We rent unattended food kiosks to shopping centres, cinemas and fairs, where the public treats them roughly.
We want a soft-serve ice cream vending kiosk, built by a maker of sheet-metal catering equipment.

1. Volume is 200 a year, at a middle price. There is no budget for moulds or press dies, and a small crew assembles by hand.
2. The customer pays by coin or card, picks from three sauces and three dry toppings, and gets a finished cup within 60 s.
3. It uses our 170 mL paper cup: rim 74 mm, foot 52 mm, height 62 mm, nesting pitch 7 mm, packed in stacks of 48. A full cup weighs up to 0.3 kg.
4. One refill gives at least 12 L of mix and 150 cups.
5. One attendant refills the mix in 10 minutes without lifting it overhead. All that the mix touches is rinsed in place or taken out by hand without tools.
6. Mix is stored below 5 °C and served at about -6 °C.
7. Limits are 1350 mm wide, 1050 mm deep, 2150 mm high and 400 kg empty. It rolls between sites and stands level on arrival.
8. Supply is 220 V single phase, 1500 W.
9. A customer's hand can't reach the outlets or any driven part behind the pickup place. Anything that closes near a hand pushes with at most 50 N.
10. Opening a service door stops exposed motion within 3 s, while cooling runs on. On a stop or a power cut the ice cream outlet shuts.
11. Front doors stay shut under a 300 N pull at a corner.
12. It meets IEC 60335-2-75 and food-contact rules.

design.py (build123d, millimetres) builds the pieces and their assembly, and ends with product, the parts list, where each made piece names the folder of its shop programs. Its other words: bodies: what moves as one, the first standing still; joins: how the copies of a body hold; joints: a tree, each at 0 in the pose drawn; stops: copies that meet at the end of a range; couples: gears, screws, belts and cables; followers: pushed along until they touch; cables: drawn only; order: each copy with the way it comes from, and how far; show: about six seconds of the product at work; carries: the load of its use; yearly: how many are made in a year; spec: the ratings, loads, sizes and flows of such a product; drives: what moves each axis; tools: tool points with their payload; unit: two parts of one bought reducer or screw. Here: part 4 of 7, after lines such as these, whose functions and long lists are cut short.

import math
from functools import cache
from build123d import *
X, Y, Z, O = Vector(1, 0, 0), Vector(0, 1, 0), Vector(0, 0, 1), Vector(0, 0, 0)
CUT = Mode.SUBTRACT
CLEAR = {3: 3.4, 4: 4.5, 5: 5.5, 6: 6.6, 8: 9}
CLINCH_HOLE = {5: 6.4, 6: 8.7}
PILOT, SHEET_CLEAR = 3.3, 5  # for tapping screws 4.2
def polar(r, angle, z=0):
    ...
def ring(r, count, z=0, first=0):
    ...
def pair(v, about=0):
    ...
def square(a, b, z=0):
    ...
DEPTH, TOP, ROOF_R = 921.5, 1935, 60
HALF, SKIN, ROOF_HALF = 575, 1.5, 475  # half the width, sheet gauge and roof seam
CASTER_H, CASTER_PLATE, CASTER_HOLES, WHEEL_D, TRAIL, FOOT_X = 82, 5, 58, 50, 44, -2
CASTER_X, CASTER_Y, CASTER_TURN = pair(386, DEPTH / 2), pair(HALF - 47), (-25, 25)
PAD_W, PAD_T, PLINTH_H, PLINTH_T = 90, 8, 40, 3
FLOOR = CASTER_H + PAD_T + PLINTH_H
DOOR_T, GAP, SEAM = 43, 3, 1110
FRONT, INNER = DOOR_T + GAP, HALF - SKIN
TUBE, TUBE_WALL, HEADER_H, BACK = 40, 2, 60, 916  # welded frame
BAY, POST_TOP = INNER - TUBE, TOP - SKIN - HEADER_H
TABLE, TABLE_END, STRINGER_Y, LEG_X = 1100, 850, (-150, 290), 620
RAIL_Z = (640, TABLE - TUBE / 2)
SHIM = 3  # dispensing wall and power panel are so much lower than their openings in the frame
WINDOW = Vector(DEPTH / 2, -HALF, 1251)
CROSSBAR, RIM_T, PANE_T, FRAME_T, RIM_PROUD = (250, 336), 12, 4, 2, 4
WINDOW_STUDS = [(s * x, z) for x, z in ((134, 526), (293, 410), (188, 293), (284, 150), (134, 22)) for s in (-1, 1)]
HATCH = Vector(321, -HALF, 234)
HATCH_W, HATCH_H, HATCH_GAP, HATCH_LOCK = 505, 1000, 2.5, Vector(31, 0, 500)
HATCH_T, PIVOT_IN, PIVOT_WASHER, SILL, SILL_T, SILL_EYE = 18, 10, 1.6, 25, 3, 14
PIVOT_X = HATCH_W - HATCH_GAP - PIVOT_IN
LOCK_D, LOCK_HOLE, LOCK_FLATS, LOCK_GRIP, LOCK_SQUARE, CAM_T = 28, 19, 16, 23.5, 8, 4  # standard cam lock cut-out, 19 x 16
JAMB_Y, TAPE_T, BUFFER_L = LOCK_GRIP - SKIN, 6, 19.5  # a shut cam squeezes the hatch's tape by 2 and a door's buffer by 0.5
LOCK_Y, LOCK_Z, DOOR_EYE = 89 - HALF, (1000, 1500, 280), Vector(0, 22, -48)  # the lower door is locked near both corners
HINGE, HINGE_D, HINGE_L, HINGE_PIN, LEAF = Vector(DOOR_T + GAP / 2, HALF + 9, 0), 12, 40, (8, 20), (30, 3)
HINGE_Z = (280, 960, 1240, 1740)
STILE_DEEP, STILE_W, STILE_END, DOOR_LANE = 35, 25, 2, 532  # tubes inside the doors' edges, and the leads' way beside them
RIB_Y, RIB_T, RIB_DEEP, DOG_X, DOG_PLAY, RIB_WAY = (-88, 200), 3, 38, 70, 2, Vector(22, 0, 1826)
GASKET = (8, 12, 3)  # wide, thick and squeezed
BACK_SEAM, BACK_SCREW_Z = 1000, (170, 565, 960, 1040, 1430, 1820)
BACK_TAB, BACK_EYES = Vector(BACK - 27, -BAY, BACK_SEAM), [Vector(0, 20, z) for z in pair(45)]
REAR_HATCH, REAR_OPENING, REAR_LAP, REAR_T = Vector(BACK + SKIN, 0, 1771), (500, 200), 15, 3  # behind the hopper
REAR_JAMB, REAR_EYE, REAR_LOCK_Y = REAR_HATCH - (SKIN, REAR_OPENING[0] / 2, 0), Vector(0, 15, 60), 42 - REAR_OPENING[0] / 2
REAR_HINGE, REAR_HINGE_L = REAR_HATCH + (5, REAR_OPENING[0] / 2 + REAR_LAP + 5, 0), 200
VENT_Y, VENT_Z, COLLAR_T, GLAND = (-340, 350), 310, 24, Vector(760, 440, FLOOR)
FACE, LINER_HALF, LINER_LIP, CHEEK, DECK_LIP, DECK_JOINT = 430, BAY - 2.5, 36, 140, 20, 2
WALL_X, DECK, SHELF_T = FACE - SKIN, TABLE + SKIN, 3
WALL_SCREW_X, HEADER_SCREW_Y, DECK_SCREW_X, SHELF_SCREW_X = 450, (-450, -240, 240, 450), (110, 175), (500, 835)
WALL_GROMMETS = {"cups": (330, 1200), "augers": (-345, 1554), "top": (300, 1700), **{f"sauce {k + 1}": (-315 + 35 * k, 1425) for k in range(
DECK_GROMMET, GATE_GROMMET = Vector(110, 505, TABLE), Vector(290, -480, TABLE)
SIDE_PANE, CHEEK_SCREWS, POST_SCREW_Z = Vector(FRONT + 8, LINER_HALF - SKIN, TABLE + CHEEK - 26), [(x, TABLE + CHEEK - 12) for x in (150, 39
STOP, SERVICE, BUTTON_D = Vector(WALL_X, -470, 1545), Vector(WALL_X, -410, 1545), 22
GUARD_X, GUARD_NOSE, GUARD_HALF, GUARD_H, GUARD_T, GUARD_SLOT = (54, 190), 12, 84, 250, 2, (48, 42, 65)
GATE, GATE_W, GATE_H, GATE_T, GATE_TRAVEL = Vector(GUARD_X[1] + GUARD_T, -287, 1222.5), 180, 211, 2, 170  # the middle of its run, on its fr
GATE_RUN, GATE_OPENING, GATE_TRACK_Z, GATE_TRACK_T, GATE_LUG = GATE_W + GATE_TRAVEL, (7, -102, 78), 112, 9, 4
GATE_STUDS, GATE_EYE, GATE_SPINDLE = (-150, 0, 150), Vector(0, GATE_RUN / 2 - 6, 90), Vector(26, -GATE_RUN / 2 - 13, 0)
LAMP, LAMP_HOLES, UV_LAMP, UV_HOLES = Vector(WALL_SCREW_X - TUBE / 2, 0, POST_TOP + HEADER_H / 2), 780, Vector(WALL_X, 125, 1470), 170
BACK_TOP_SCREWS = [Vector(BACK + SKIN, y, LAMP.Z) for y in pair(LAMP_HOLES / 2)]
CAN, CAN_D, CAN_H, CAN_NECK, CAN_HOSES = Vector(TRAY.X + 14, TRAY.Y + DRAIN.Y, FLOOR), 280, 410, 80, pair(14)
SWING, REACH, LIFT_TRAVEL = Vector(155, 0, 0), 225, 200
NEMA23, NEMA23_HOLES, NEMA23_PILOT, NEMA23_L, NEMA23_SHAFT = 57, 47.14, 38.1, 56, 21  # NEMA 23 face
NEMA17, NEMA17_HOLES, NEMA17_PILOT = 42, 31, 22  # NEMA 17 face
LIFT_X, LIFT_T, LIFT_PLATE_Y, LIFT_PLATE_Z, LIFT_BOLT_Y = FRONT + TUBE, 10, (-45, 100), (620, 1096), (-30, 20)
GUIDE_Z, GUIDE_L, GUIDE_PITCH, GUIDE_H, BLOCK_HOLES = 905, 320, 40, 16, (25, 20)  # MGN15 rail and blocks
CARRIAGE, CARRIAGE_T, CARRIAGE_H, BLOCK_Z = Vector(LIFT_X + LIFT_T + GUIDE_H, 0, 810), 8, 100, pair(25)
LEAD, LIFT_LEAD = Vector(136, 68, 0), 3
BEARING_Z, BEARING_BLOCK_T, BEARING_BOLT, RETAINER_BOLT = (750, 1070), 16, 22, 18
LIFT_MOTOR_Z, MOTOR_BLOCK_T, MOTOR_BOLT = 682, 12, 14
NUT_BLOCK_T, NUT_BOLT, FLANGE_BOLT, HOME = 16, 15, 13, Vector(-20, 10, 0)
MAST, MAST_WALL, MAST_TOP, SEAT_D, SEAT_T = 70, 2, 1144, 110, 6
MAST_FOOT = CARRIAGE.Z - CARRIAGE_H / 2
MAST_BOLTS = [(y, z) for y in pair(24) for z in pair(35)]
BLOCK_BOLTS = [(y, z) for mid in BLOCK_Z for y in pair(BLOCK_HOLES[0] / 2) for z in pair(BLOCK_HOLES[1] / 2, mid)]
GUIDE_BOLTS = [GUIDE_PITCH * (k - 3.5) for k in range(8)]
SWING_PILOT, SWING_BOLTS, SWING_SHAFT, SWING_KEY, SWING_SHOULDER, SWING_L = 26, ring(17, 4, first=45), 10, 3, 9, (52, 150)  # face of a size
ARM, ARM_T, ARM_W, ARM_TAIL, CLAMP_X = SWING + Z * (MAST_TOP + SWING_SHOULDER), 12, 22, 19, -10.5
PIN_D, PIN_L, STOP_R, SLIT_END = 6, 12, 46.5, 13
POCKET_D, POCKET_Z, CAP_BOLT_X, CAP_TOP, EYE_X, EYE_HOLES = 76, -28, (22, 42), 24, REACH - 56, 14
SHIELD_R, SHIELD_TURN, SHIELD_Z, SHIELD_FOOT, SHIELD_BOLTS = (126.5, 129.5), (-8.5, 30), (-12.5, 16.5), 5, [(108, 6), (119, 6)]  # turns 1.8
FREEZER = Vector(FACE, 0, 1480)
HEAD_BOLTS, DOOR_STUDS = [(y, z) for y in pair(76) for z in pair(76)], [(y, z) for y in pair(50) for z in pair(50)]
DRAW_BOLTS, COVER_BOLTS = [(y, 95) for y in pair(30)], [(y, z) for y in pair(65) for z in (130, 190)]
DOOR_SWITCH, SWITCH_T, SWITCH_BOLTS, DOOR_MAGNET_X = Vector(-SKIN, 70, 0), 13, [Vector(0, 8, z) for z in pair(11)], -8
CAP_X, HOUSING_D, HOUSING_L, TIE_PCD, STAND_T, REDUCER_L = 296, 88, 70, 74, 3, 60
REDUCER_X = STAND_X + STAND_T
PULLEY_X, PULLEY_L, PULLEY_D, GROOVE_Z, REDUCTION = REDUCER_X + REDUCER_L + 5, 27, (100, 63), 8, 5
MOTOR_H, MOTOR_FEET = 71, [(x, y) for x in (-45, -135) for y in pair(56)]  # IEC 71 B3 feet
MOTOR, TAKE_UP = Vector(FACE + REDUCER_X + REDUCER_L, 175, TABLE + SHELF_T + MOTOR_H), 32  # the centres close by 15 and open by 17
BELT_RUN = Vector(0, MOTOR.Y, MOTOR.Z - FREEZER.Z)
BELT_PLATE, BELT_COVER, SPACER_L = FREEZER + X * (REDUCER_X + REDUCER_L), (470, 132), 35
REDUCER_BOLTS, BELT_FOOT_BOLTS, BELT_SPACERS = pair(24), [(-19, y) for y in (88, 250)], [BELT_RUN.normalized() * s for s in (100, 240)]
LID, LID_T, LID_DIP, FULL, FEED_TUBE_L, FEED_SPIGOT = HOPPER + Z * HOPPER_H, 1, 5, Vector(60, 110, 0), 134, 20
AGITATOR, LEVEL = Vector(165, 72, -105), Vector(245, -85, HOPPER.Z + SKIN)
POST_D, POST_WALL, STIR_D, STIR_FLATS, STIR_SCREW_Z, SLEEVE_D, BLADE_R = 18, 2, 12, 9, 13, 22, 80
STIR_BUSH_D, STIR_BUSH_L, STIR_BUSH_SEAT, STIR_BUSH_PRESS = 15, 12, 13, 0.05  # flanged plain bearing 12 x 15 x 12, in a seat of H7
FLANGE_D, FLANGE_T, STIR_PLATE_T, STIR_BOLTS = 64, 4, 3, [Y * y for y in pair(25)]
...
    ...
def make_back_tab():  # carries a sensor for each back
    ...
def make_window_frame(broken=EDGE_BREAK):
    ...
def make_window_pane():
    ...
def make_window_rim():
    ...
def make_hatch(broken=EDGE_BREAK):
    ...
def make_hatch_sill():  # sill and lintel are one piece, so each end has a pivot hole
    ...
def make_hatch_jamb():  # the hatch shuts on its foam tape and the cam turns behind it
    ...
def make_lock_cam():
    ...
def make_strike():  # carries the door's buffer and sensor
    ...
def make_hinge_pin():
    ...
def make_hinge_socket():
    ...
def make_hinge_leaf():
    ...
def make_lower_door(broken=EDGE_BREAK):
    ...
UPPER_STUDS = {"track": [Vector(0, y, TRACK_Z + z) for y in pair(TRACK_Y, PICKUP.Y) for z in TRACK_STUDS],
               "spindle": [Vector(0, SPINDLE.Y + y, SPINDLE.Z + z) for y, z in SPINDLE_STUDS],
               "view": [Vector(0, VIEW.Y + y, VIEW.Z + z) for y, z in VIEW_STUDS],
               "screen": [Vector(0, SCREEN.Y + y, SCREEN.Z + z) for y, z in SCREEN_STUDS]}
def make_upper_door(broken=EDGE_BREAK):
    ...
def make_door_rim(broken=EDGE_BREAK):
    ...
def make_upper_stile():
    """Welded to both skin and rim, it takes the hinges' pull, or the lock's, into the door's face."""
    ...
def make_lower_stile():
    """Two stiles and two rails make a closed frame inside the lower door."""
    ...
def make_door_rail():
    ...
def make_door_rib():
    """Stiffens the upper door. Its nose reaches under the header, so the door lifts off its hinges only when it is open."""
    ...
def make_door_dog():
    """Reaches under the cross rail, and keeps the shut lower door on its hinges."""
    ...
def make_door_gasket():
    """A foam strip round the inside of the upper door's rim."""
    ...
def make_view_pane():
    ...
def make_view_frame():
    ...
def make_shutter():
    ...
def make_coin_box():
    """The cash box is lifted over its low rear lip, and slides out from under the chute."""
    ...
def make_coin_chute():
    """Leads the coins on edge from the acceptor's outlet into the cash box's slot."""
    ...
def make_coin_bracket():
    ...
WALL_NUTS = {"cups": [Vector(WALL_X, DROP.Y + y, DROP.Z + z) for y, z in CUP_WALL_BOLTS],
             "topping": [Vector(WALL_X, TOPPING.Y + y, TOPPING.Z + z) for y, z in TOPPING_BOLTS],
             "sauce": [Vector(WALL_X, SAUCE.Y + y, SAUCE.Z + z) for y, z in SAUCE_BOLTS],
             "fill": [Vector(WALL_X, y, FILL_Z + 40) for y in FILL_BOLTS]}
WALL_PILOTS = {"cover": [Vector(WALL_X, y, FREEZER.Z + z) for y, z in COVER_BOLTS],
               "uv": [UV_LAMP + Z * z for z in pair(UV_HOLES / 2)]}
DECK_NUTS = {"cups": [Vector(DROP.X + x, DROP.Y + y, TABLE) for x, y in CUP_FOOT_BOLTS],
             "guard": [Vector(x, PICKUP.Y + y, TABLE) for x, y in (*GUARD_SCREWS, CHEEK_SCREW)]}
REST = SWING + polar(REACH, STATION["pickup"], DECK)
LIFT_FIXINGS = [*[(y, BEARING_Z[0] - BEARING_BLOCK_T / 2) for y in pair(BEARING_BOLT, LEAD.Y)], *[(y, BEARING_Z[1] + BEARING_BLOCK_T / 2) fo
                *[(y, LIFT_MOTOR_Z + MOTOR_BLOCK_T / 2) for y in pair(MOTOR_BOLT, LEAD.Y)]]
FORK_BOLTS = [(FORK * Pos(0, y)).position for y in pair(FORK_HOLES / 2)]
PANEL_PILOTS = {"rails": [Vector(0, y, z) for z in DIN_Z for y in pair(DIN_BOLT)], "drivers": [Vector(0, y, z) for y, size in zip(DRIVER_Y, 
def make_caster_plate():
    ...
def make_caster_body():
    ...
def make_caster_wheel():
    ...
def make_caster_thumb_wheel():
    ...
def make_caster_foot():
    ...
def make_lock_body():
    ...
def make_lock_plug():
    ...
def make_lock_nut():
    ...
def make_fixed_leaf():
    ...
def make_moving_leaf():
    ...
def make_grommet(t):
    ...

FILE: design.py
def make_accumulator():
    with BuildPart() as part:
        bosses([Z], Z, 76, ACCUMULATOR_H - 1)
        fillet(part.edges().sort_by(Axis.Z)[-1], 20)
        extrude(panes(Plane.XY, [O], 120, 40, 6), 2)
        holes(ACCUMULATOR_FEET, Z, CLEAR[5], 2)
        for end in (ACCUMULATOR_LINE[-1] - ACCUMULATOR, COMPRESSOR_LINE[0] - ACCUMULATOR):
            bosses([end + X * 10], -X, PIPE_D + 3, 45)
            holes([end], X, PIPE_D + 0.15, 10)
        bosses([Z * ACCUMULATOR_H], Z, 8, 14)
        holes([Z * (ACCUMULATOR_H + 4)], Z, 6.15, 10)
    return part.part


def make_pressure_switch():
    with BuildPart() as part:
        revolve(half_section((0, 0), (6, 0), (6, 50), (22, 54), (22, 62), (16, 62), (16, 80), (0, 80)), Axis.Z)
    return part.part

def make_bypass_valve():
    with BuildPart() as part:
        block(pair(11), pair(11), pair(11))
        bosses([Z * 11], Z, 30, 90)
        bosses([O], -X, PIPE_D, BYPASS_REACH - FITTING)
        bosses([O], -Z, PIPE_D, BYPASS.Z - DISCHARGE_TEE.Z - FITTING)
    return part.part


def lagging(corners):
    return pipe(corners, LAGGING_D - 1, PIPE_D + 0.1)


def make_lower_lagging():
    tee = SUCTION_TEE - LAGGING[1][0]
    with BuildPart() as part:
        add(lagging(LAGGING[1]))
        holes([tee - Z * 23], Z, PIPE_D + 2.6, 46)
        holes([tee], polar(1, BYPASS_ANGLE), PIPE_D + 2.2, LAGGING_D)
    return part.part


def make_condenser():
    deep, wide, high = CONDENSER_SIZE
    with BuildPart() as part:
        block(pair(deep / 2), pair(wide / 2), (0, high))
        with BuildSketch(Plane.YZ):  # air passages between the tube rows, without their fins
            with Locations((0, FAN_Z)):
                with GridLocations(1, 14, 1, 21):
                    Rectangle(280, 9)
        extrude(amount=deep, both=True, mode=CUT)
        block(pair(deep / 2 + 15), pair(wide / 2), (0, 2))
        holes(square(*CONDENSER_FEET), Z, CLEAR[5], 2)
        holes([(-deep / 2, p.X, FAN_Z + p.Y) for p in square(FAN_HOLES, FAN_HOLES)], X, 5, 12)
        for end in (Vector(LIQUID_LINE[0]) - CONDENSER, Vector(CONDENSER_LINE[-1]) - CONDENSER):
            block((end.X - 14, end.X - 2), (wide / 2 - 14, end.Y + 8), pair(8, end.Z))
            block((end.X - 14, 0), (wide / 2 - 14, wide / 2), pair(8, end.Z))
            bosses([end + X * 10], -X, PIPE_D + 3, 12)
            holes([end], X, PIPE_D + 0.15, 10)
    return part.part


def make_fan_motor():
    with BuildPart() as part:
        extrude(panes(Plane.XY, [O], FAN_HOLES + 20, FAN_HOLES + 20, 8), 2)
        bosses([O], Z, 260, 60)
        holes([O], Z, 256, 60)
        for xs, ys in ((pair(129), pair(6)), (pair(6), pair(129))):
            block(xs, ys, (56, 60))
        for d in range(108, 250, 17):  # finger guard, no gap over 7
            extrude(annulus(Plane.XY.offset(58), d, d - 4), 2)
        bosses([Z * 44], Z, 90, 50)
        holes([Z * 44], Z, 8.1, 30)
        holes(square(FAN_HOLES, FAN_HOLES), Z, CLEAR[5], 2)
    return part.part


def make_fan_impeller():
    with BuildPart() as part:
        bosses([Z * 8], Z, 70, 34)
        bosses([Z * 8], Z, 8, 65.9)
        with Locations(*[Rot(0, 0, 72 * k) * Pos(70, 0, 25) * Rot(28, 0, 0) for k in range(5)]):
            Box(100, 56, 1.5)
    return part.part


def make_elbow():
    with BuildPart() as part:
        with BuildLine() as path:
            FilletPolyline(Z * 22, O, X * 22, radius=11)
        sweep(annulus(Plane.XY.offset(22), PIPE_D + 2, PIPE_D + 0.15), path.wire())
    return part.part


def make_expansion_valve():
    with BuildPart() as part:
        block(pair(11), pair(11), (-25, 11))
        bosses([Z * -25], -Z, 42, 10)
        bosses([O], Z, PIPE_D + 3, 22)
        bosses([O], X, PIPE_D, 30)
        holes([Z * 12], Z, PIPE_D + 0.15, 10)
    return part.part


def make_diverter_valve():
    with BuildPart() as part:
        block(pair(11), pair(11), pair(11))
        bosses([Z * -11], -Z, 30, 40)
        bosses([O], X, PIPE_D, 30)
        for way in (Z, -X):
            bosses([O], way, PIPE_D + 3, 22)
            holes([way * 12], way, PIPE_D + 0.15, 10)
    return part.part


def make_regulator():
    with BuildPart() as part:
        block(pair(11), pair(11), pair(11))
        bosses([Z * -11], -Z, 30, 90)
        for way in (Z, Y):
            bosses([O], way, PIPE_D + 3, FITTING + 10)
            holes([way * FITTING], way, PIPE_D + 0.15, 10)
    return part.part


def make_pipe_tee():
    with BuildPart() as part:
        bosses([X * -(FITTING + 10)], X, PIPE_D + 2.2, 2 * (FITTING + 10))
        bosses([O], Z, PIPE_D + 2, FITTING + 10)
        holes([X * -FITTING], X, PIPE_D - 1, 2 * FITTING)
        holes([O], Z, PIPE_D - 2, FITTING)
        for way in (X, -X, Z):
            holes([way * FITTING], way, PIPE_D + 0.15, 10)
    return part.part


def make_drier():
    d = PIPE_D + 0.15
    with BuildPart() as part:
        revolve(half_section((0, 10), (d, 10), (d, 0), (13, 0), (13, 10), (28, 18), (28, 64), (13, 72), (13, 82), (d, 82), (d, 72), (0, 72)), Axis.Z)
        bosses([DRIER_PORT + X * 4], -X, 8, 12)
        holes([DRIER_PORT], -X, 6.15, 8)
    return part.part


def make_air_filter():
    with BuildPart() as part:
        extrude(panes(Plane.YZ, [O], 340, 330, 8), 3)
        extrude(panes(Plane.YZ.offset(2), [O], 316, 306, 3), 1, mode=CUT)
    return part.part


def make_probe():
    with BuildPart() as part:
        block(pair(7), pair(4), (-6, 0))
    return part.part


def make_level_probe():
    with BuildPart() as part:
        revolve(half_section((0, -18), (8, -18), (8, 0), (16, 0), (12, 6), (5, 9), (5, 12), (0, 12)), Axis.Z)
    return part.part


def make_agitator_bush():
    d = STIR_BUSH_D + STIR_BUSH_PRESS
    with BuildPart() as part:
        revolve(half_section((STIR_D + 0.1, -STIR_BUSH_L), (d, -STIR_BUSH_L), (d, 0), (POST_D, 0), (POST_D, 1), (STIR_D + 0.1, 1)), Axis.Z)
    return part.part


def make_pipe_clip():
    r = LAGGING_D / 2
    with BuildPart() as part:
        block((-r, 1.5 - r), pair(CLIP_BOLTS[1] + 7), pair(8))
        for size, mode in ((r + 1.5, Mode.ADD), (r, CUT)):
            with BuildSketch():
                Circle(size)
                split(bisect_by=Plane.YZ)
                Rectangle(r, 2 * size, align=(Align.MAX, Align.CENTER))
            extrude(amount=8, both=True, mode=mode)
        holes([(-r, y, 0) for y in CLIP_BOLTS], X, SHEET_CLEAR, 1.5)
    return part.part


def hose_barb():
    with BuildPart() as part:
        revolve(half_section((7, 0), (HOSE_BORE, 0), (HOSE_BORE, BARB_L - 6), (HOSE_BORE + 1.5, BARB_L - 6), (HOSE_BORE - 1, BARB_L), (7, BARB_L)), Axis.Z)
    return part.part


def make_hose_clip():
    """Squeezes the hose's wall by a fifth, behind the barb."""
    with BuildPart() as part:
        extrude(annulus(Plane.XY.offset(3), HOSE_D + 2.4, HOSE_D - 0.8), 6)
        block(pair(4), (HOSE_D / 2, 12), (3, 9))
    return part.part


def make_fill_pump():
    with BuildPart() as part:
        block(pair(18), pair(45), (0, FILL_PUMP_H))
        fillet(part.edges().filter_by(Axis.X).group_by(Axis.Z)[-1], 8)
        extrude(panes(Plane.XY, [O], 36, 130, 5), 2)
        bosses([Z * FILL_PUMP_H / 2], X, 52, 130)
        holes([Y * y for y in FILL_PUMP_FEET], Z, 4.5, 2)
        with Locations(*[(0, y, FILL_PUMP_H) for y in FILL_PORTS]):
            add(hose_barb())
    return part.part


def make_spray_head():
    with BuildPart() as part:
        revolve(half_section((0, -9), (14, -9), (14, -2), (22, -2), (22, 0), (16, 0), (16, SPRAY_NECK), (4, SPRAY_NECK), (4, -6), (0, -6)), Axis.Z)
        for side in (-1, 1):  # the jet strikes the foot and fans out through these slits
            block(pair(8), (side * 0.75, side * 8), (-6, -4), CUT)
        with Locations(Z * SPRAY_NECK):
            add(hose_barb())
    return part.part


def make_wash_can():
    with BuildPart() as part:
        revolve(half_section((0, 0), (200, 0), (200, 330), (60, 360), (60, 380), (HOSE_D + 2, 380), (HOSE_D + 2, 378), (56, 378), (56, 359), (196, 329), (196, 2), (0, 2)), Axis.Z)
    return part.part


def make_sauce_pump():
    with BuildPart() as part:
        extrude(panes(Plane.XY, [O], PUMP_HOLES + 12, 44, 10), 2)
        bosses([O], Z, 44, 26)
        bosses([O], -Z, 36, 55)
        bosses(PUMP_PORTS[:1], Y, HOSE_D, 2 * PUMP_PORTS[1].Y)
        with Locations(*[at(p, Y * p.Y) for p in PUMP_PORTS]):
            add(hose_barb())
        holes([X * x for x in pair(PUMP_HOLES / 2)], Z, 4.5, 2)
    return part.part


def make_sauce_bottle():
    with BuildPart() as part:
        revolve(half_section((0, 0), (105, 0), (105, 215), (42, 245), (42, 265), (HOSE_D + 2, 265), (HOSE_D + 2, 263), (39, 263), (39, 244), (102, 214), (102, 1.5), (0, 1.5)), Axis.Z)
    return part.part


def make_check_valve():
    with BuildPart() as part:
        bosses([O], -Z, 10, 7)
        extrude(hexagon(Plane.XY, 14), VALVE_H)
        holes([Z * VALVE_H], -Z, NOZZLE_BORE, VALVE_H + 7)
        with Locations(Z * VALVE_H):
            add(hose_barb())
    return part.part


def make_waste_can():
    d, neck, high = CAN_D, CAN_NECK, CAN_H
    with BuildPart() as part:
        revolve(half_section((0, 0), (d, 0), (d, high - 60), (neck, high - 20), (neck, high), (neck - 4, high), (neck - 4, high - 21), (d - 4, high - 61), (d - 4, 2), (0, 2)), Axis.Z)
    return part.part


def make_float_switch():
    """It switches at 5 litres, which leaves room in the can for all that hopper and cylinder hold."""
    with BuildPart() as part:
        bosses([O], Z, CAN_NECK + 6, 4)
        bosses([O], -Z, CAN_NECK - 5, 8)
        bosses([Y * -22], -Z, 8, CAN_H - 75)
        bosses([(0, -22, 70 - CAN_H)], Z, 25, 25)
        holes([(x, 0, 4) for x in CAN_HOSES], -Z, 22, 12)
    return part.part


def lamp(pitch, wide, high):
    with BuildPart() as part:
        block(pair(pitch / 2 - 10), pair(wide / 2), (0, high))
        fillet(part.edges().filter_by(Axis.X).group_by(Axis.Z)[-1], wide / 3)
        block(pair(pitch / 2 + 7), pair(wide / 2), (0, 1.5))
        holes([X * x for x in pair(pitch / 2)], Z, 4.5, 1.5)
    return part.part


def make_touch_screen():
    w, h = SCREEN_SIZE
    with BuildPart() as part:
        block((0, 36), pair(w / 2 + 12), pair(h / 2 + 12))
        block((0, 2), pair(w / 2 + 30), pair(h / 2 + 12))
        extrude(panes(Plane.YZ, [O], w - 1, h - 1, 3), -SKIN)
        holes([(0, y, z) for y, z in SCREEN_STUDS], X, 5, 2)
    return part.part


def pay_unit(deep, slot):
    """Its flange lies behind the door, and only its face stands through."""
    with BuildPart() as part:
        extrude(panes(Plane.YZ.offset(SKIN), [O], 64, 2 * PAY_BOLT + 14, 5), 2)
        extrude(panes(Plane.YZ.offset(-2), [O], PAY_HOLE[0] - 2, PAY_HOLE[1] - 2, 2), deep + 2)
        block((-2, -1), pair(slot[0] / 2), pair(slot[1] / 2, 20), CUT)
        holes([(SKIN, 0, z) for z in pair(PAY_BOLT)], X, CLEAR[4], 2)
    return part.part


def make_coin_acceptor():
    with BuildPart() as part:
        add(pay_unit(110, (3, 30)))
        block(pair(20, COIN_CHUTE.X), pair(2.5), (-PAY_HOLE[1] / 2, -20), CUT)  # accepted coins leave here
    return part.part


def make_cash_box():
    with BuildPart() as part:
        extrude(panes(Plane.XY, [O], 120, 130, 6), CASH_BOX_H)
        extrude(panes(Plane.XY.offset(1), [O], 118, 128, 5), CASH_BOX_H - 2, mode=CUT)
        extrude(panes(Plane.XY.offset(CASH_BOX_H), [O], 80, 18, 3), -1, mode=CUT)
        bosses([(60, 0, 80)], X, 22, 4)  # its own lock
    return part.part


def panel_button(d, high):
    with BuildPart() as part:
        revolve(half_section((0, -45), (20, -45), (20, -14), (BUTTON_D, -14), (BUTTON_D, 0), (29, 0), (29, 10), (18, 10), (18, high - 12), (d, high - 12), (d, high - 4), (d - 10, high), (0, high)), Axis.Z)
    return part.part


def make_din_rail():
    with BuildPart() as part:
        extrude(strip(Plane.XZ, [(1 - DIN_H, -DIN_W / 2), (1 - DIN_H, -13.5), (0, -13.5), (0, 13.5), (1 - DIN_H, 13.5), (1 - DIN_H, DIN_W / 2)], 1, 0.8), DIN_L / 2, both=True)
        holes([Y * y for y in pair(DIN_BOLT)], -X, SHEET_CLEAR, 1)
    return part.part


def din_unit(name, knob=0):
    wide, high, deep = UNITS[name][2]
    with BuildPart() as part:
        block((15 - deep, -3), pair(wide / 2), pair(high / 2))
        block((-deep, -3), pair(wide / 2), pair(22.5))
        block((-DIN_H, 0), pair(wide / 2), pair(DIN_W / 2 - 0.5), CUT)
        block((-DIN_H, 1.1 - DIN_H), pair(wide / 2), pair(DIN_W / 2 + 0.1), CUT)
        if knob:
            bosses([X * -deep], -X, knob, 14)
    return part.part


def stepper_driver(deep, wide, pitch):
    with BuildPart() as part:
        block((-2, 0), pair(wide / 2), pair(pitch / 2 + 3.5))
        block((-deep, 0), pair(wide / 2), pair(pitch / 2 - 8))
        holes([Z * z for z in pair(pitch / 2)], -X, 4.5, 2)
    return part.part


def make_cord_gland():
    with BuildPart() as part:
        revolve(half_section((0, -8), (16, -8), (16, 0), (15.2, 0), (15.2, 5.5), (21.2, 5.5), (21.2, 19), (15.2, 25), (0, 25)), Axis.Z)
        extrude(hexagon(Plane.XY, 19), 3.5)
        holes([Z * -8], Z, 10, 33)
    return part.part


def make_cable_clip():
    with BuildPart() as part:
        block(pair(20), pair(10), (0, 2))
        extrude(panes(Plane.XZ, [(0, 19)], 38, 38, 4), 3, both=True)
        extrude(panes(Plane.XZ, [(0, 19)], 34, 34, 2), 3, both=True, mode=CUT)
    return part.part


def make_hatch_tape():
    with BuildPart() as part:
        block((-2, 8), (-TAPE_T, 0), pair(150))
    return part.part


def make_grooved_pin():
    with BuildPart() as part:
        revolve(half_section((0, 0), (PIN_D - 0.6, 0), (PIN_D + 0.08, 0.5), (PIN_D + 0.08, PIN_L / 2), (PIN_D, PIN_L / 2), (PIN_D, PIN_L - 0.5), (PIN_D - 0.6, PIN_L), (0, PIN_L)), Axis.Z)
    return part.part


def hexagon_spacer(length):
    with BuildPart() as part:
        extrude(hexagon(Plane.XY, 8), length)
        bosses([O], -Z, 5, 6)
        holes([Z * length], -Z, 5, 12)
    return part.part


def make_mains_plug():
    with BuildPart() as part:
        revolve(half_section((0, 0), (13, 0), (16, 20), (36, 32), (36, 50), (0, 50)), Axis.Z)
        bosses([(x, 0, 50) for x in pair(9.5)], Z, 4.8, 19)  # CEE 7/7
    return part.part


# ======== Standard parts

HEADS = {"ISO4762": {3: (5.5, 3), 4: (7, 4), 5: (8.5, 5), 6: (10, 6)}, "ISO7380": {3: (5.7, 1.65), 4: (7.6, 2.2), 5: (9.5, 2.75)}, "TAPPING": {4.2: (8, 3.1)}}


@cache
def screw(standard, d, length):
    with BuildPart() as part:
        bosses([O], -Z, d, length)
        if standard == "ISO4017":
            extrude(hexagon(Plane.XY, 10), 4)
        elif standard == "ISO10642":
            revolve(half_section((0, 0), (2.24 * d, 0), (d, -0.62 * d), (0, -0.62 * d)), Axis.Z)
        elif standard in HEADS:
            wide, high = HEADS[standard][d]
            crown = wide - 0.6 if standard == "ISO4762" else 0.8 * d
            revolve(half_section((0, 0), (wide, 0), (wide, high - 0.3 if standard == "ISO4762" else 0.2 * high), (crown, high), (0, high)), Axis.Z)
            extrude(hexagon(Plane.XY.offset(high), 0.6 * d), -0.55 * high, mode=CUT)
    return part.part


def nut(d, flats, high):
    with BuildPart() as part:
        extrude(hexagon(Plane.XY, flats), high)
        holes([O], Z, d, high)
    return part.part


def locking_nut(d, flats, high, whole):
    with BuildPart() as part:
        add(nut(d, flats, high))
        revolve(half_section((d, high), (0.94 * flats, high), (0.8 * flats, whole), (d, whole)), Axis.Z)
    return part.part


def bearing_ring(seat, race, width):
    with BuildPart() as part:
        revolve(half_section((seat, 0), (race, 0), (race, width / 2 - 1), (race + 2, width / 2), (race, width / 2 + 1), (race, width), (seat, width)), Axis.Z)
    return part.part


def clinch_nut(d, wide, high=2):
    with BuildPart() as part:
        revolve(half_section((d, -0.9), (CLINCH_HOLE[d], -0.9), (CLINCH_HOLE[d], 0), (wide, 0), (wide, high), (d, high)), Axis.Z)
    return part.part


# ======== Places

def on_axis(x, spin=0):
    """A place on the freezing cylinder's axis."""
    return at(FREEZER + X * x, X, spin)


def row(points, way):
    return [at(p, way) for p in points]


def under(place, z=0):
    """A place that looks the other way, z along the given one."""
    return place * Pos(0, 0, z) * Rot(180, 0, 0)


CASTERS = [Vector(x, y, 0) for x in CASTER_X for y in CASTER_Y]
SWIVELS = [Pos(x, y, 0) * Rot(0, 0, turn) for x, turn in zip(CASTER_X, CASTER_TURN) for y in CASTER_Y]
LOCKS = [at(HATCH + HATCH_LOCK, -Y, 180), *row([(0, LOCK_Y, z) for z in LOCK_Z], -X), at(REAR_HATCH + (REAR_T, REAR_LOCK_Y, 0), X, 180)]
STILES = [Vector(SKIN + STILE_DEEP / 2, y, SKIN + STILE_END) for y in pair(INNER - STILE_W / 2)]
PIVOT = HATCH + (PIVOT_X, PIVOT_IN, 0)
SILL_Z = (HATCH_GAP - PIVOT_WASHER, HATCH_H - HATCH_GAP + PIVOT_WASHER)
SEAT, PISTON = SWING + Z * MAST_TOP, FREEZER + X * PISTON_X
PADDLES = [on_axis(x, turn) for x, turn in zip(PADDLE_X, PADDLE_TURN)]
PULLEYS = [on_axis(PULLEY_X), at((FACE + PULLEY_X, MOTOR.Y, MOTOR.Z), X)]
BELT_TURN = math.degrees(math.atan2(BELT_RUN.Z, BELT_RUN.Y))
AUGERS = row([TOPPING + (-1, y, 0) for y in AUGER_Y], -X)
GEARMOTORS = [*row([TOPPING + (2, y, 0) for y in AUGER_Y], -X), at(DROP + SCROLLS[0] - Z * (CUP_PLATE_T + SEPARATOR_H), Z, -45), at(FREEZER + AGITATOR)]
TURRET_MOTOR = at(TURRET - Z * CUP_PLATE_T)
LIFT_MOTOR, GATE_MOTOR = at(LEAD + Z * LIFT_MOTOR_Z), at(GATE + GATE_SPINDLE, Y)
GATE_NUT = GATE + (GATE_SPINDLE.X, GATE_LUG - GATE_RUN / 2, 0)
PLUNGER = TURRET + DETENTS[0]
SAUCE_PUMPS = row([RACK + (x, RACK_HALF - 2, PUMP_Z) for x in BOTTLE_X], -Y)
# The roots of the hose barbs, by the copy that has them
BARBS = {**{f"Check valve-{k}": [at(SAUCE + (x, 0, NOZZLE_H + VALVE_H))] for k, x in enumerate(NOZZLE_X, 1)},
         **{f"Sauce pump-{k}": [at((pump * Pos(p)).position, way) for p, way in zip(PUMP_PORTS, (-Z, Z))] for k, pump in enumerate(SAUCE_PUMPS, 1)},
         "Fill pump-1": row([FILL_PUMP + (0, y, FILL_PUMP_H) for y in FILL_PORTS], Z), "Spray head-1": [at(SPRAY + Z * SPRAY_NECK)]}
SHIMS = [*[Vector(WALL_SCREW_X, y, POST_TOP - SHIM) for y in HEADER_SCREW_Y], Vector(PANEL.X + PANEL_BOLT_X, STRINGER_Y[1], FLOOR + PANEL_H)]
PANE_SPACERS = [at((FRONT + TUBE / 2, side * BAY, z), Y * -side) for side in (-1, 1) for z in POST_SCREW_Z]
FAN = at(CONDENSER + (-CONDENSER_SIZE[0] / 2, 0, FAN_Z), -X)
BUFFER = Vector(CARRIAGE.X + CARRIAGE_T / 2, LEAD.Y - 22, 0)
DIN = {name: PANEL + (0, y, DIN_Z[rail]) for name, (rail, y, size) in UNITS.items()}
# Threaded sensors: the place of the tip, and how far behind it the lock nut sits
PROXIMITY = {"lift": (at(LEAD + HOME + Z * (MAST_FOOT - 1.5)), MAST_FOOT - 1.5 - BEARING_Z[0] + BEARING_BLOCK_T),
             "hatch": (at(HATCH + (HATCH_W / 2, SKIN + SILL_EYE, SILL_Z[1]), -Z), SILL_T),
             **{door: (at(DOOR_EYE + (3.5, -BAY, z), -X), LOCK_GRIP - 3.5) for door, z in zip(("lower door", "upper door"), LOCK_Z)},
             **{back: (at((BACK - 2, BACK_TAB.Y + p.Y, BACK_TAB.Z + p.Z), X), BACK - 2 - BACK_TAB.X) for back, p in zip(("lower back", "upper back"), BACK_EYES)},
             "closed": (at(GATE + GATE_EYE, X), GUARD_T), "rear hatch": (at(REAR_JAMB + REAR_EYE, X), LOCK_GRIP - REAR_T - SKIN)}
OPTICAL = {"stack": (at(DROP + SEPARATOR_EYES[0] - X * 23, -X), 23)}
HALL = {"turn": (at(DROP + SEPARATOR_EYES[1] - X * 16.5, -X), 16.5), "turret": (at(DROP + TURRET_EYE + Z * (DISC_Z[0] - 2)), DISC_Z[0] - 2 + CUP_PLATE_T),
        **{name: (at((SKIN + TRACK_T - 16.5, PICKUP.Y + side * (TRACK_Y + y), TRACK_Z + z), -X), 16.5)
           for name, side, (y, z) in zip(("shut", "open", "guard"), (1, 1, -1), TRACK_EYES * 2)}}
SENSORS = {**PROXIMITY, **OPTICAL, **HALL}
MAGNETS = [*row([TURRET + p + Z * DISC_Z[0] for p in TURRET_MARKS], Z), *row([(SHUTTER_X + 0.5, PICKUP.Y + y, z) for y, z in SHUTTER_MARKS], X),
           at(DROP + SCROLLS[0] + (SCROLL_D / 2 - 0.5, 0, MARK_Z), -X)]
CLIPS = {"Upper door-1": [*[at((SKIN, y, 1826), X, 90) for y in (-60, 250, 490)], *row([(SKIN, DOOR_LANE - 6, 1668), (SKIN, -125, 1700), (SKIN, -335, 1700)], X)],
         "Lower door-1": [*row([(SKIN, READER.Y + 90, 720), (SKIN, DOOR_LANE - 6, 590)], X), at((SKIN, 200, 460), X, 90)],
         "Mast-1": [at(CARRIAGE + X * (CARRIAGE_T + MAST_WALL), X)],
         "Dispensing wall-1": [at((FACE, BOARD.Y, 1300), X)],
         "Power panel-1": [at((PANEL.X + 18, PANEL.Y - PANEL_W / 2, RISER.Z - 2), -Y, 90)],
         "Stringer-1": [at((PUMP_LANE, STRINGER_Y[0], TABLE - TUBE), -Z)],
         "Stringer-2": row([(x, STRINGER_Y[1], TABLE - TUBE) for x in (RISER.X, PUMP_LANE)], -Z)}
SENSOR_L = 36
GROMMETS = [*row([(FACE, y, z) for y, z in WALL_GROMMETS.values()], -X), at(DECK_GROMMET), at(GATE_GROMMET), *row([PANEL + p + X * PANEL_T for p in PANEL_GROMMETS], -X)]

# Fasteners by their use: the piece and its places, z toward the driver. Those in the serving chamber and on the hopper are A2 stainless.
# Clinch nuts, studs and standoffs that are pressed into 304 sheet are of hardened stainless steel.
# The freezer door's studs, and the screws that go into metal on casters, locks, lift, arm, drives and condensing unit, are set with threadlocker.
HARDWARE = {
    "casters": ("Hex bolt M6x12", row([c + p for c in CASTERS for p in square(CASTER_HOLES, CASTER_HOLES, CASTER_H - CASTER_PLATE)], -Z)),
    "window studs": ("Stud M4x25", row([WINDOW + (x, -RIM_T - PANE_T - FRAME_T, z) for x, z in WINDOW_STUDS], Y)),
    "window": ("Nut M4", row([WINDOW + (x, SKIN, z) for x, z in WINDOW_STUDS], Y)),
    "cam washers": ("Wide washer", [under(lock, -LOCK_GRIP - 0.1 - CAM_T) for lock in LOCKS]),
    "cams": ("Button screw M4x6", [under(lock, -LOCK_GRIP - 1.1 - CAM_T) for lock in LOCKS]),
    "back": ("Security screw", row([(BACK + SKIN, y, z) for y in pair(BAY + TUBE / 2) for z in BACK_SCREW_Z] + BACK_TOP_SCREWS, X)),
    "plinth nuts": ("Clinch nut M5", row([p - Z * PLINTH_T for p in PLINTH_NUTS], -Z)),
    "compressor nuts": ("Clinch nut M6", row([COMPRESSOR + p for p in square(*COMPRESSOR_FEET, -PLINTH_T)], -Z)),
    "shelf nuts": ("Clinch nut M5", row([p for nuts in SHELF_NUTS.values() for p in nuts], -Z)),
    "wall foot": ("Tapping screw", row([(WALL_SCREW_X, y, DECK) for y in STRINGER_Y], Z)),
    "wall head": ("Tapping screw", row([p - Z * SKIN for p in SHIMS[:-1]], -Z)),
    "deck": ("Tapping screw", row([(x, y, DECK) for x in DECK_SCREW_X for y in STRINGER_Y], Z)),
    "shelf": ("Tapping screw", row([(x, y, TABLE + SHELF_T) for x in SHELF_SCREW_X for y in STRINGER_Y], Z)),
    "wall nuts": ("Clinch nut M5", row([p + X * SKIN for nuts in WALL_NUTS.values() for p in nuts], X)),
    "deck nuts": ("Clinch nut M5", row([p for nuts in DECK_NUTS.values() for p in nuts], -Z)),
    "guard": ("Button screw M5x10", row([p + Z * (SKIN + GUARD_T) for p in DECK_NUTS["guard"]], Z)),
    "rest": ("Button screw M5x12", [at(REST - Z * SKIN, -Z)]),
    "lamps": ("Tapping screw", row([p - X * 1.5 for p in [LAMP + Y * y for y in pair(LAMP_HOLES / 2)] + WALL_PILOTS["uv"]], -X)),
    "pane feet": ("Tapping screw", [at((x, side * (SIDE_PANE.Y - PANE_T), z), Y * -side) for side in (-1, 1) for x, z in CHEEK_SCREWS]),
    "panes": ("Long tapping screw", [p * Pos(0, 0, BAY - SIDE_PANE.Y + PANE_T) for p in PANE_SPACERS]),
    "fill cover": ("Thumb screw", row([p - X * SKIN for p in WALL_NUTS["fill"]], -X)),
    "buttons": ("Button nut", row([p + X * SKIN for p in (STOP, SERVICE)], X)),
    "gate studs": ("Stud M4x16", row([GATE + (-GUARD_T, y, z) for y in GATE_STUDS for z in pair(GATE_TRACK_Z)], X)),
    "gate guides": ("Nut M4", row([GATE + (GATE_TRACK_T, y, z) for y in GATE_STUDS for z in pair(GATE_TRACK_Z)], X)),
    "gate motor": ("Button screw M3x6", [GATE_MOTOR * Pos(p) for p in square(NEMA17_HOLES, NEMA17_HOLES, GUARD_T)]),
    "gate nut": ("Button screw M3x6", row([GATE_NUT + (0, GATE_T, z) for z in pair(8)], Y)),
    "lift plate": ("Cap screw M6x12", row([(LIFT_X - TUBE_WALL, y, z) for y in LIFT_BOLT_Y for z in RAIL_Z], -X)),

    "guide": ("Cap screw M3x12", row([(LIFT_X + LIFT_T + 5.5, 0, GUIDE_Z + z) for z in GUIDE_BOLTS], X)),
    "lift blocks": ("Flat screw M5x20", row([(LIFT_X, y, z) for y, z in LIFT_FIXINGS], -X)),
    "retainer": ("Cap screw M3x8", row([LEAD + (0, y, BEARING_Z[0] + 2) for y in pair(RETAINER_BOLT)], Z)),
    "lift motor": ("Cap screw M4x20", row([LEAD + p for p in square(NEMA23_HOLES, NEMA23_HOLES, LIFT_MOTOR_Z + MOTOR_BLOCK_T)], Z)),
    "carriage": ("Cap screw M3x8", row([CARRIAGE + (CARRIAGE_T - 3.5, y, z) for y, z in BLOCK_BOLTS], X)),
    "nut block": ("Cap screw M5x16", row([CARRIAGE + Y * y for y in pair(NUT_BOLT, LEAD.Y)], -X)),
    "lift nut": ("Cap screw M4x20", row([LEAD + polar(FLANGE_BOLT, a, CARRIAGE.Z - NUT_BLOCK_T / 2 - 5) for a in pair(45)], -Z)),
    "mast": ("Button screw M5x10", row([CARRIAGE + (CARRIAGE_T + MAST_WALL, y, z) for y, z in MAST_BOLTS], X)),
    "swing motor": ("Button screw M4x12", row([SEAT + p + Z * SEAT_T for p in SWING_BOLTS], Z)),
    "fork": ("Cap screw M3x8", row([SEAT + p + Z * (SEAT_T + 2) for p in FORK_BOLTS], Z)),
    "clamp": ("Cap screw M4x20", [at(ARM + (CLAMP_X, ARM_W / 2, ARM_T / 2), Y)]),
    "pocket": ("Set screw M4x8", [at(ARM + (REACH + POCKET_D / 2 + 6, 0, ARM_T / 2), X)]),
    "cap": ("Cap screw M4x20", row([ARM + (x, 0, CAP_TOP) for x in CAP_BOLT_X], Z)),
    "cup sensor": ("Cap screw M3x16", row([ARM + (x, 0, -11) for x in pair(EYE_HOLES / 2, EYE_X)], -Z)),
    "shield": ("Button screw M4x12", row([ARM + (x, y, -SHIELD_FOOT) for x, y in SHIELD_BOLTS], -Z)),
    "head plate": ("Button screw M5x10", row([FREEZER + (-SKIN, y, z) for y, z in HEAD_BOLTS], -X)),
    "ties": ("Cap screw M6x90", [on_axis(REDUCER_X + 8) * Pos(p) for p in ring(TIE_PCD / 2, 4, first=45)]),
    "stand": ("Button screw M5x10", row([p + Z * (SHELF_T + STAND_T) for p in SHELF_NUTS["stand"]], Z)),
    "belt foot": ("Button screw M5x10", row([p + Z * (SHELF_T + SKIN) for p in SHELF_NUTS["belt"]], Z)),
    "belt plate": ("Button screw M4x8", row([BELT_PLATE + (SKIN, y, 0) for y in REDUCER_BOLTS], X)),
    "belt nuts": ("Clinch nut M5", row([BELT_PLATE + p for p in BELT_SPACERS], -X)),
    "belt cover": ("Button screw M5x10", row([BELT_PLATE + p + X * (SPACER_L + 2 * SKIN) for p in BELT_SPACERS], X)),
    "motor washers": ("Washer M6", row([(MOTOR.X + x, MOTOR.Y + y, TABLE) for x, y in MOTOR_FEET], -Z)),
    "motor": ("Hex bolt M6x25", row([(MOTOR.X + x, MOTOR.Y + y, TABLE - 1.6) for x, y in MOTOR_FEET], -Z)),
    "motor nuts": ("Locking nut M6", row([MOTOR + (x, y, 10 - MOTOR_H) for x, y in MOTOR_FEET], Z)),
    "pulleys": ("Set screw M5x10", [p * at((0, 17, PULLEY_L - 6), Y) for p in PULLEYS]),
    "level": ("Sensor nut", [at(FREEZER + LEVEL - Z * SKIN, -Z)]),
    "full": ("Sensor nut", [at(SPRAY + FULL + Z * LID_T)]),
    "agitator motor": ("Button screw M3x8", [GEARMOTORS[4] * Pos(x, 0, STIR_PLATE_T) for x in pair(GEARMOTOR_HOLES / 2)]),
    "agitator plate": ("Button screw M4x8", row([FREEZER + AGITATOR + p for p in STIR_BOLTS], -Z)),
    "agitator": ("Set screw M4x4", [at(FREEZER + AGITATOR + (0, STIR_D / 2, STIR_SCREW_Z), Y)]),
    "draw bracket": ("Button screw M5x12", row([FREEZER + (-SKIN - DRAW_T, y, z) for y, z in DRAW_BOLTS], -X)),
    "door switch": ("Cap screw M4x20", row([FREEZER + DOOR_SWITCH + p - X * SWITCH_T for p in SWITCH_BOLTS], -X)),
    "push rod": ("Button screw M5x12", row([PISTON + (0, y, PUSH_Z + 6) for y in pair(PUSH_BOLT)], Z)),
    "cover": ("Tapping screw", row([p - X for p in WALL_PILOTS["cover"]], -X)),
    "compressor": ("Cap screw M6x30", row([COMPRESSOR + p for p in square(*COMPRESSOR_FEET, MOUNT_H + 3)], Z)),
    "condenser": ("Button screw M5x10", row([CONDENSER + p for p in square(*CONDENSER_FEET, 2)], Z)),
    "accumulator": ("Button screw M5x10", row([ACCUMULATOR + p + Z * 2 for p in ACCUMULATOR_FEET], Z)),
    "fan": ("Button screw M5x10", [FAN * Pos(p) for p in square(FAN_HOLES, FAN_HOLES, 2)]),
    "pipe rail": ("Tapping screw", row([PIPE_RAIL + (-PIPE_RAIL_T, y, 0) for y in pair(BAY + TUBE / 2)], -X)),
    "pipe clips": ("Tapping screw", row([PIPE_RAIL + (1.5, p.Y + y, 0) for p in LINE_CLIPS for y in CLIP_BOLTS], X)),
    "cup plate": ("Button screw M5x10", row([p - X * CUP_PLATE_T for p in WALL_NUTS["cups"]], -X)),
    "cup foot": ("Button screw M5x10", row([p + Z * (SKIN + CUP_PLATE_T) for p in DECK_NUTS["cups"]], Z)),
    "separator": ("Button screw M4x12", row([DROP + p for p in SEPARATOR_BOLTS], Z)),
    "separator motor": ("Cap screw M3x10", row([DROP + p + Z * SEPARATOR_MOTOR_SEAT for p in SEPARATOR_MOTOR_BOLTS], Z)),
    "turret motor": ("Button screw M3x8", row([TURRET + X * x for x in pair(GEARMOTOR_HOLES / 2)], Z)),
    "turret hub": ("Set screw M4x8", [at(TURRET + (0, 10, 9), Y)]),
    "plunger": ("Thin nut M12", [at(PLUNGER), at(PLUNGER - Z * CUP_PLATE_T, -Z)]),
    "pads": ("Button screw M5x12", row([TURRET + p - Z * CUP_PLATE_T for p in GLIDE_PADS], -Z)),
    "topping nuts": ("Clinch nut M5", row([TOPPING + (2, y, z) for y, z in HAND_SCREWS], X)),
    "auger motors": ("Button screw M3x6", [motor * Pos(x, 0, 2) for motor in GEARMOTORS[:3] for x in pair(GEARMOTOR_HOLES / 2)]),
    "augers": ("Set screw M4x8", row([TOPPING + (-7, y, 10) for y in AUGER_Y], Z)),
    "topping": ("Button screw M5x10", row([p - X * 2 for p in WALL_NUTS["topping"]], -X)),
    "flaps": ("Button screw M3x8", row([TOPPING + (-TOPPING_L - SKIN - 1.5, y + v, FLAP_Z) for y in AUGER_Y for v in FLAP_BOLTS], -X)),
    "flap nuts": ("Locking nut M3", row([TOPPING + (-TOPPING_L, y + v, FLAP_Z) for y in AUGER_Y for v in FLAP_BOLTS], X)),
    "sauce": ("Button screw M5x10", row([p - X * SAUCE_T for p in WALL_NUTS["sauce"]], -X)),
    "rack": ("Button screw M5x10", row([RACK + (x, y, 2) for x, y in RACK_BOLTS], Z)),
    "pumps": ("Tapping screw", row([RACK + (v, RACK_HALF - 4, PUMP_Z) for x in BOTTLE_X for v in pair(PUMP_HOLES / 2, x)], -Y)),
    "fill pump": ("Tapping screw", row([FILL_PUMP + (0, y, 2) for y in FILL_PUMP_FEET], Z)),
    "panel foot": ("Button screw M5x10", row([PANEL + (PANEL_BOLT_X, y, PANEL_T) for y in PANEL_BOLT_Y], Z)),
    "panel head": ("Tapping screw", [at(SHIMS[-1] - Z * PANEL_T, -Z)]),
    "rails": ("Tapping screw", row([PANEL + p - X for p in PANEL_PILOTS["rails"]], -X)),
    "drivers": ("Tapping screw", row([PANEL + p - X * 2 for p in PANEL_PILOTS["drivers"]], -X)),
    "cover nuts": ("Clinch nut M5", row([PANEL + p + X * PANEL_T for p in MAINS_COVER_BOLTS], X)),
    "mains cover": ("Button screw M5x10", row([PANEL + p + X * (MAINS_COVER.X - 1) for p in MAINS_COVER_BOLTS], -X)),
    "standoffs": ("Standoff M3x10", row([(WALL_X, BOARD.Y + y, BOARD.Z + z) for y, z in BOARD_HOLES], X)),
    "board": ("Button screw M3x6", row([BOARD + (BOARD_T, y, z) for y, z in BOARD_HOLES], X)),
    "earth studs": ("Stud M4x16", [at(p - way * EARTH_SHEET[name], way) for name, (p, way) in EARTH.items()]),
    "earth": ("Nut M4", [at(p + way * LUG_T * LUGS[name], way) for name, (p, way) in EARTH.items()]),
    "sensor nuts": ("Sensor nut", [under(tip, -back) for tip, back in SENSORS.values()]),
    "track studs": ("Stud M4x30", row(UPPER_STUDS["track"], X)),
    "door studs": ("Stud M4x10", row(UPPER_STUDS["spindle"] + UPPER_STUDS["screen"], X)),
    "view studs": ("Stud M4x16", row(UPPER_STUDS["view"], X)),
    "view": ("Nut M4", row([p + X * (SKIN + PANE_T + FRAME_T) for p in UPPER_STUDS["view"]], X)),
    "track": ("Nut M4", row([p + X * (SKIN + TRACK_T) for p in UPPER_STUDS["track"]], X)),
    "door nuts": ("Nut M4", row([p + X * (SKIN + 2) for p in UPPER_STUDS["spindle"] + UPPER_STUDS["screen"]], X)),
    "shutter motor": ("Button screw M3x6", row([SPINDLE + p for p in square(NEMA17_HOLES, NEMA17_HOLES, -2)], -Z)),
    "lug": ("Button screw M3x8", row([(SHUTTER_X + SHUTTER_T + 2, SPINDLE.Y + y, z) for y, z in LUG_BOLTS], X)),
    "shutter nut": ("Button screw M3x6", row([(SPINDLE.X, y, SPINDLE_NUT_Z - 2) for y in pair(8, SPINDLE.Y)], -Z)),
    "pay studs": ("Stud M4x10", row([p + Z * z for p in (COIN, READER) for z in pair(PAY_BOLT)], X)),
    "pay": ("Nut M4", row([p + (SKIN + 2, 0, z) for p in (COIN, READER) for z in pair(PAY_BOLT)], X)),
    "box studs": ("Stud M4x10", row([COIN_BOX + (-SKIN, y, z) for y, z in COIN_BOX_STUDS], X)),
    "coin box": ("Nut M4", row([COIN_BOX + (1, y, z) for y, z in COIN_BOX_STUDS], X)),
    "chute studs": ("Stud M4x10", row([COIN_BRACKET + p - X * SKIN for p in COIN_BRACKET_STUDS], X)),
    "coin chute": ("Nut M4", row([COIN_BRACKET + p + X * SKIN for p in COIN_BRACKET_STUDS], X)),
}


def copies(piece, places):
    return [(p if isinstance(p, Location) else Pos(Vector(p))) * piece for p in places]


def fasteners(name, piece):
    return [place * piece for kind, places in HARDWARE.values() if kind == name for place in places]


if __name__ == "__main__":
    assembly = Compound(children=[
        Pos(0, 0, FLOOR) * make_plinth(),  # Plinth-1
        *copies(make_bearer(), [(x, 0, FLOOR - PLINTH_H) for x in CASTER_X]),  # Bearer
        *copies(make_caster_pad(), [c + Z * CASTER_H for c in CASTERS]),  # Caster pad
        *copies(make_caster_plate(), CASTERS),  # Caster plate
        *copies(make_caster_body(), SWIVELS),  # Caster body
        *copies(make_caster_wheel(), [s * Pos(TRAIL, 0, WHEEL_D / 2) for s in SWIVELS]),  # Caster wheel
        *copies(make_caster_thumb_wheel(), [s * Pos(FOOT_X, 0, 0) for s in SWIVELS]),  # Caster thumb wheel
        *copies(make_caster_foot(), [s * Pos(FOOT_X, 0, 0) for s in SWIVELS]),  # Caster foot
        *copies(make_front_post(), [at((FRONT + TUBE / 2, y, FLOOR), Z, turn) for y, turn in zip(pair(BAY + TUBE / 2), (0, 180))]),  # Front post
        *copies(make_rear_post(), [(BACK - TUBE / 2, y, FLOOR) for y in pair(BAY + TUBE / 2)]),  # Rear post
        *copies(make_header(), [at((x, 0, POST_TOP + HEADER_H / 2), Z, turn) for x, turn in ((FRONT + TUBE / 2, 0), (BACK - TUBE / 2, 180), (WALL_SCREW_X, 0))]),  # Header
        *copies(make_cross_rail(), [(FRONT + TUBE / 2, 0, z) for z in RAIL_Z]),  # Cross rail
        *copies(make_stringer(), [(LIFT_X, y, RAIL_Z[1]) for y in STRINGER_Y]),  # Stringer
        *copies(make_leg(), [(LEG_X, y, FLOOR) for y in STRINGER_Y]),  # Leg
        Pos(FRONT, -HALF, FLOOR) * make_window_wall(),  # Window wall-1
        Pos(FRONT, HALF, FLOOR) * make_plain_wall(),  # Plain wall-1
        Pos(FRONT, 0, TOP) * make_roof(),  # Roof-1
        Pos(BACK, 0, FLOOR) * make_lower_back(),  # Lower back-1
        Pos(BACK, 0, BACK_SEAM) * make_upper_back(),  # Upper back-1
        Pos(BACK_TAB) * make_back_tab(),  # Back tab-1
        Pos(REAR_HATCH) * make_rear_hatch(),  # Rear hatch-1
        Pos(REAR_JAMB) * make_rear_jamb(),  # Rear jamb-1
        Pos(REAR_HINGE) * make_fixed_leaf(),  # Fixed leaf-1
        Pos(REAR_HINGE) * make_moving_leaf(),  # Moving leaf-1
        Pos(BACK + SKIN, VENT_Y[1], VENT_Z) * make_air_filter(),  # Air filter-1
        Pos(BACK, CONDENSER.Y, FLOOR) * make_air_collar(),  # Air collar-1
        Pos(GLAND) * make_cord_gland(),  # Cord gland-1
        at(GLAND - Z * PLINTH_T, -Z) * nut(16, 22, 5),  # Gland nut-1
        at(PLUG, -Y) * make_mains_plug(),  # Mains plug-1
        Pos(WINDOW) * make_window_rim(),  # Window rim-1
        Pos(WINDOW - Y * RIM_T) * make_window_pane(),  # Window pane-1
        Pos(WINDOW - Y * (RIM_T + PANE_T)) * make_window_frame(),  # Window frame-1
        Pos(HATCH) * make_hatch(),  # Hatch-1
        *copies(make_hatch_sill(), [Pos(HATCH + (HATCH_W / 2, SKIN, z)) * Rot(0, turn, 0) for z, turn in zip(SILL_Z, (180, 0))]),  # Hatch sill
        Pos(HATCH + Z * HATCH_H / 2) * make_hatch_jamb(),  # Hatch jamb-1
        Pos(HATCH + (0, JAMB_Y, HATCH_LOCK.Z)) * make_hatch_tape(),  # Hatch tape-1
        *copies(make_grooved_pin(), [at(PIVOT + Z * (SILL_Z[0] - SILL_T)), at(PIVOT + Z * (SILL_Z[1] + SILL_T), -Z)]),  # Pivot pin
        Pos(PIVOT + Z * SILL_Z[0]) * tube(12, 6.4, PIVOT_WASHER),  # Pivot washer-1
        *copies(make_lock_body(), LOCKS),  # Lock body
        *copies(make_lock_plug(), LOCKS),  # Lock plug
        *copies(make_lock_nut(), [lock * Pos(0, 0, -t) for lock, t in zip(LOCKS, [SKIN] * 4 + [REAR_T])]),  # Lock nut
        *copies(make_lock_cam(), [lock * Pos(0, 0, -LOCK_GRIP - 0.1) for lock in LOCKS]),  # Lock cam
        *copies(make_strike(), [(0, -BAY, z) for z in LOCK_Z]),  # Strike
        *copies(tube(14, 0, BUFFER_L), row([(LOCK_GRIP - 3, DOOR_EYE.Y - BAY, z - 78) for z in LOCK_Z], -X)),  # Door buffer
        *copies(make_hinge_pin(), [HINGE + Z * z for z in HINGE_Z]),  # Hinge pin
        *copies(tube(HINGE_D, HINGE_PIN[0], 1.5), [HINGE + Z * z for z in HINGE_Z]),  # Hinge washer
        *copies(make_hinge_socket(), [HINGE + Z * (z + 1.5) for z in HINGE_Z]),  # Hinge socket
        *copies(make_hinge_leaf(), [(HINGE.X + side * (LEAF[0] / 2 - 1), HALF, z + 0.75 - side * 21) for side in (1, -1) for z in HINGE_Z]),  # Hinge leaf
        Pos(0, 0, LOWER_Z[0]) * make_lower_door(),  # Lower door-1
        *copies(make_lower_stile(), [p + Z * LOWER_Z[0] for p in STILES]),  # Lower stile
        *copies(make_door_rail(), row([(STILES[1].X, INNER - STILE_W, z + side * (SKIN + STILE_W / 2)) for z, side in zip(LOWER_Z, (1, -1))], -Y)),  # Door rail
        *copies(make_door_dog(), [(0, y, TABLE - TUBE - DOG_PLAY) for y in RIB_Y]),  # Door dog
        Pos(COIN) * make_coin_acceptor(),  # Coin acceptor-1
        Pos(READER) * pay_unit(30, (42, 42)),  # Card reader-1
        Pos(COIN_BOX) * make_coin_box(),  # Coin box-1
        Pos(CASH_BOX) * make_cash_box(),  # Cash box-1
        Pos(COIN_CHUTE) * make_coin_chute(),  # Coin chute-1
        Pos(COIN_BRACKET) * make_coin_bracket(),  # Coin bracket-1
        Pos(0, 0, UPPER_Z[0]) * make_upper_door(),  # Upper door-1
        *copies(make_door_rim(), [Pos(DOOR_T / 2, 0, UPPER_Z[0]) * Rot(0, 0, turn) for turn in (0, 180)]),  # Door rim
        *copies(make_upper_stile(), [p + Z * UPPER_Z[0] for p in STILES]),  # Upper stile
        *copies(make_door_rib(), [(0, y, RIB_WAY.Z) for y in RIB_Y]),  # Door rib
        *copies(make_grommet(RIB_T), row([RIB_WAY + Y * y for y in RIB_Y], Y)),  # Rib grommet
        Pos(FRONT + GASKET[2], 0, sum(UPPER_Z) / 2) * make_door_gasket(),  # Door gasket-1
        Pos(VIEW) * make_view_pane(),  # View pane-1
        Pos(VIEW + X * PANE_T) * make_view_frame(),  # View frame-1
        Pos(SCREEN) * make_touch_screen(),  # Touch screen-1
        Pos(SHUTTER_X, PICKUP.Y, SHUTTER_Z) * make_shutter(),  # Shutter-1
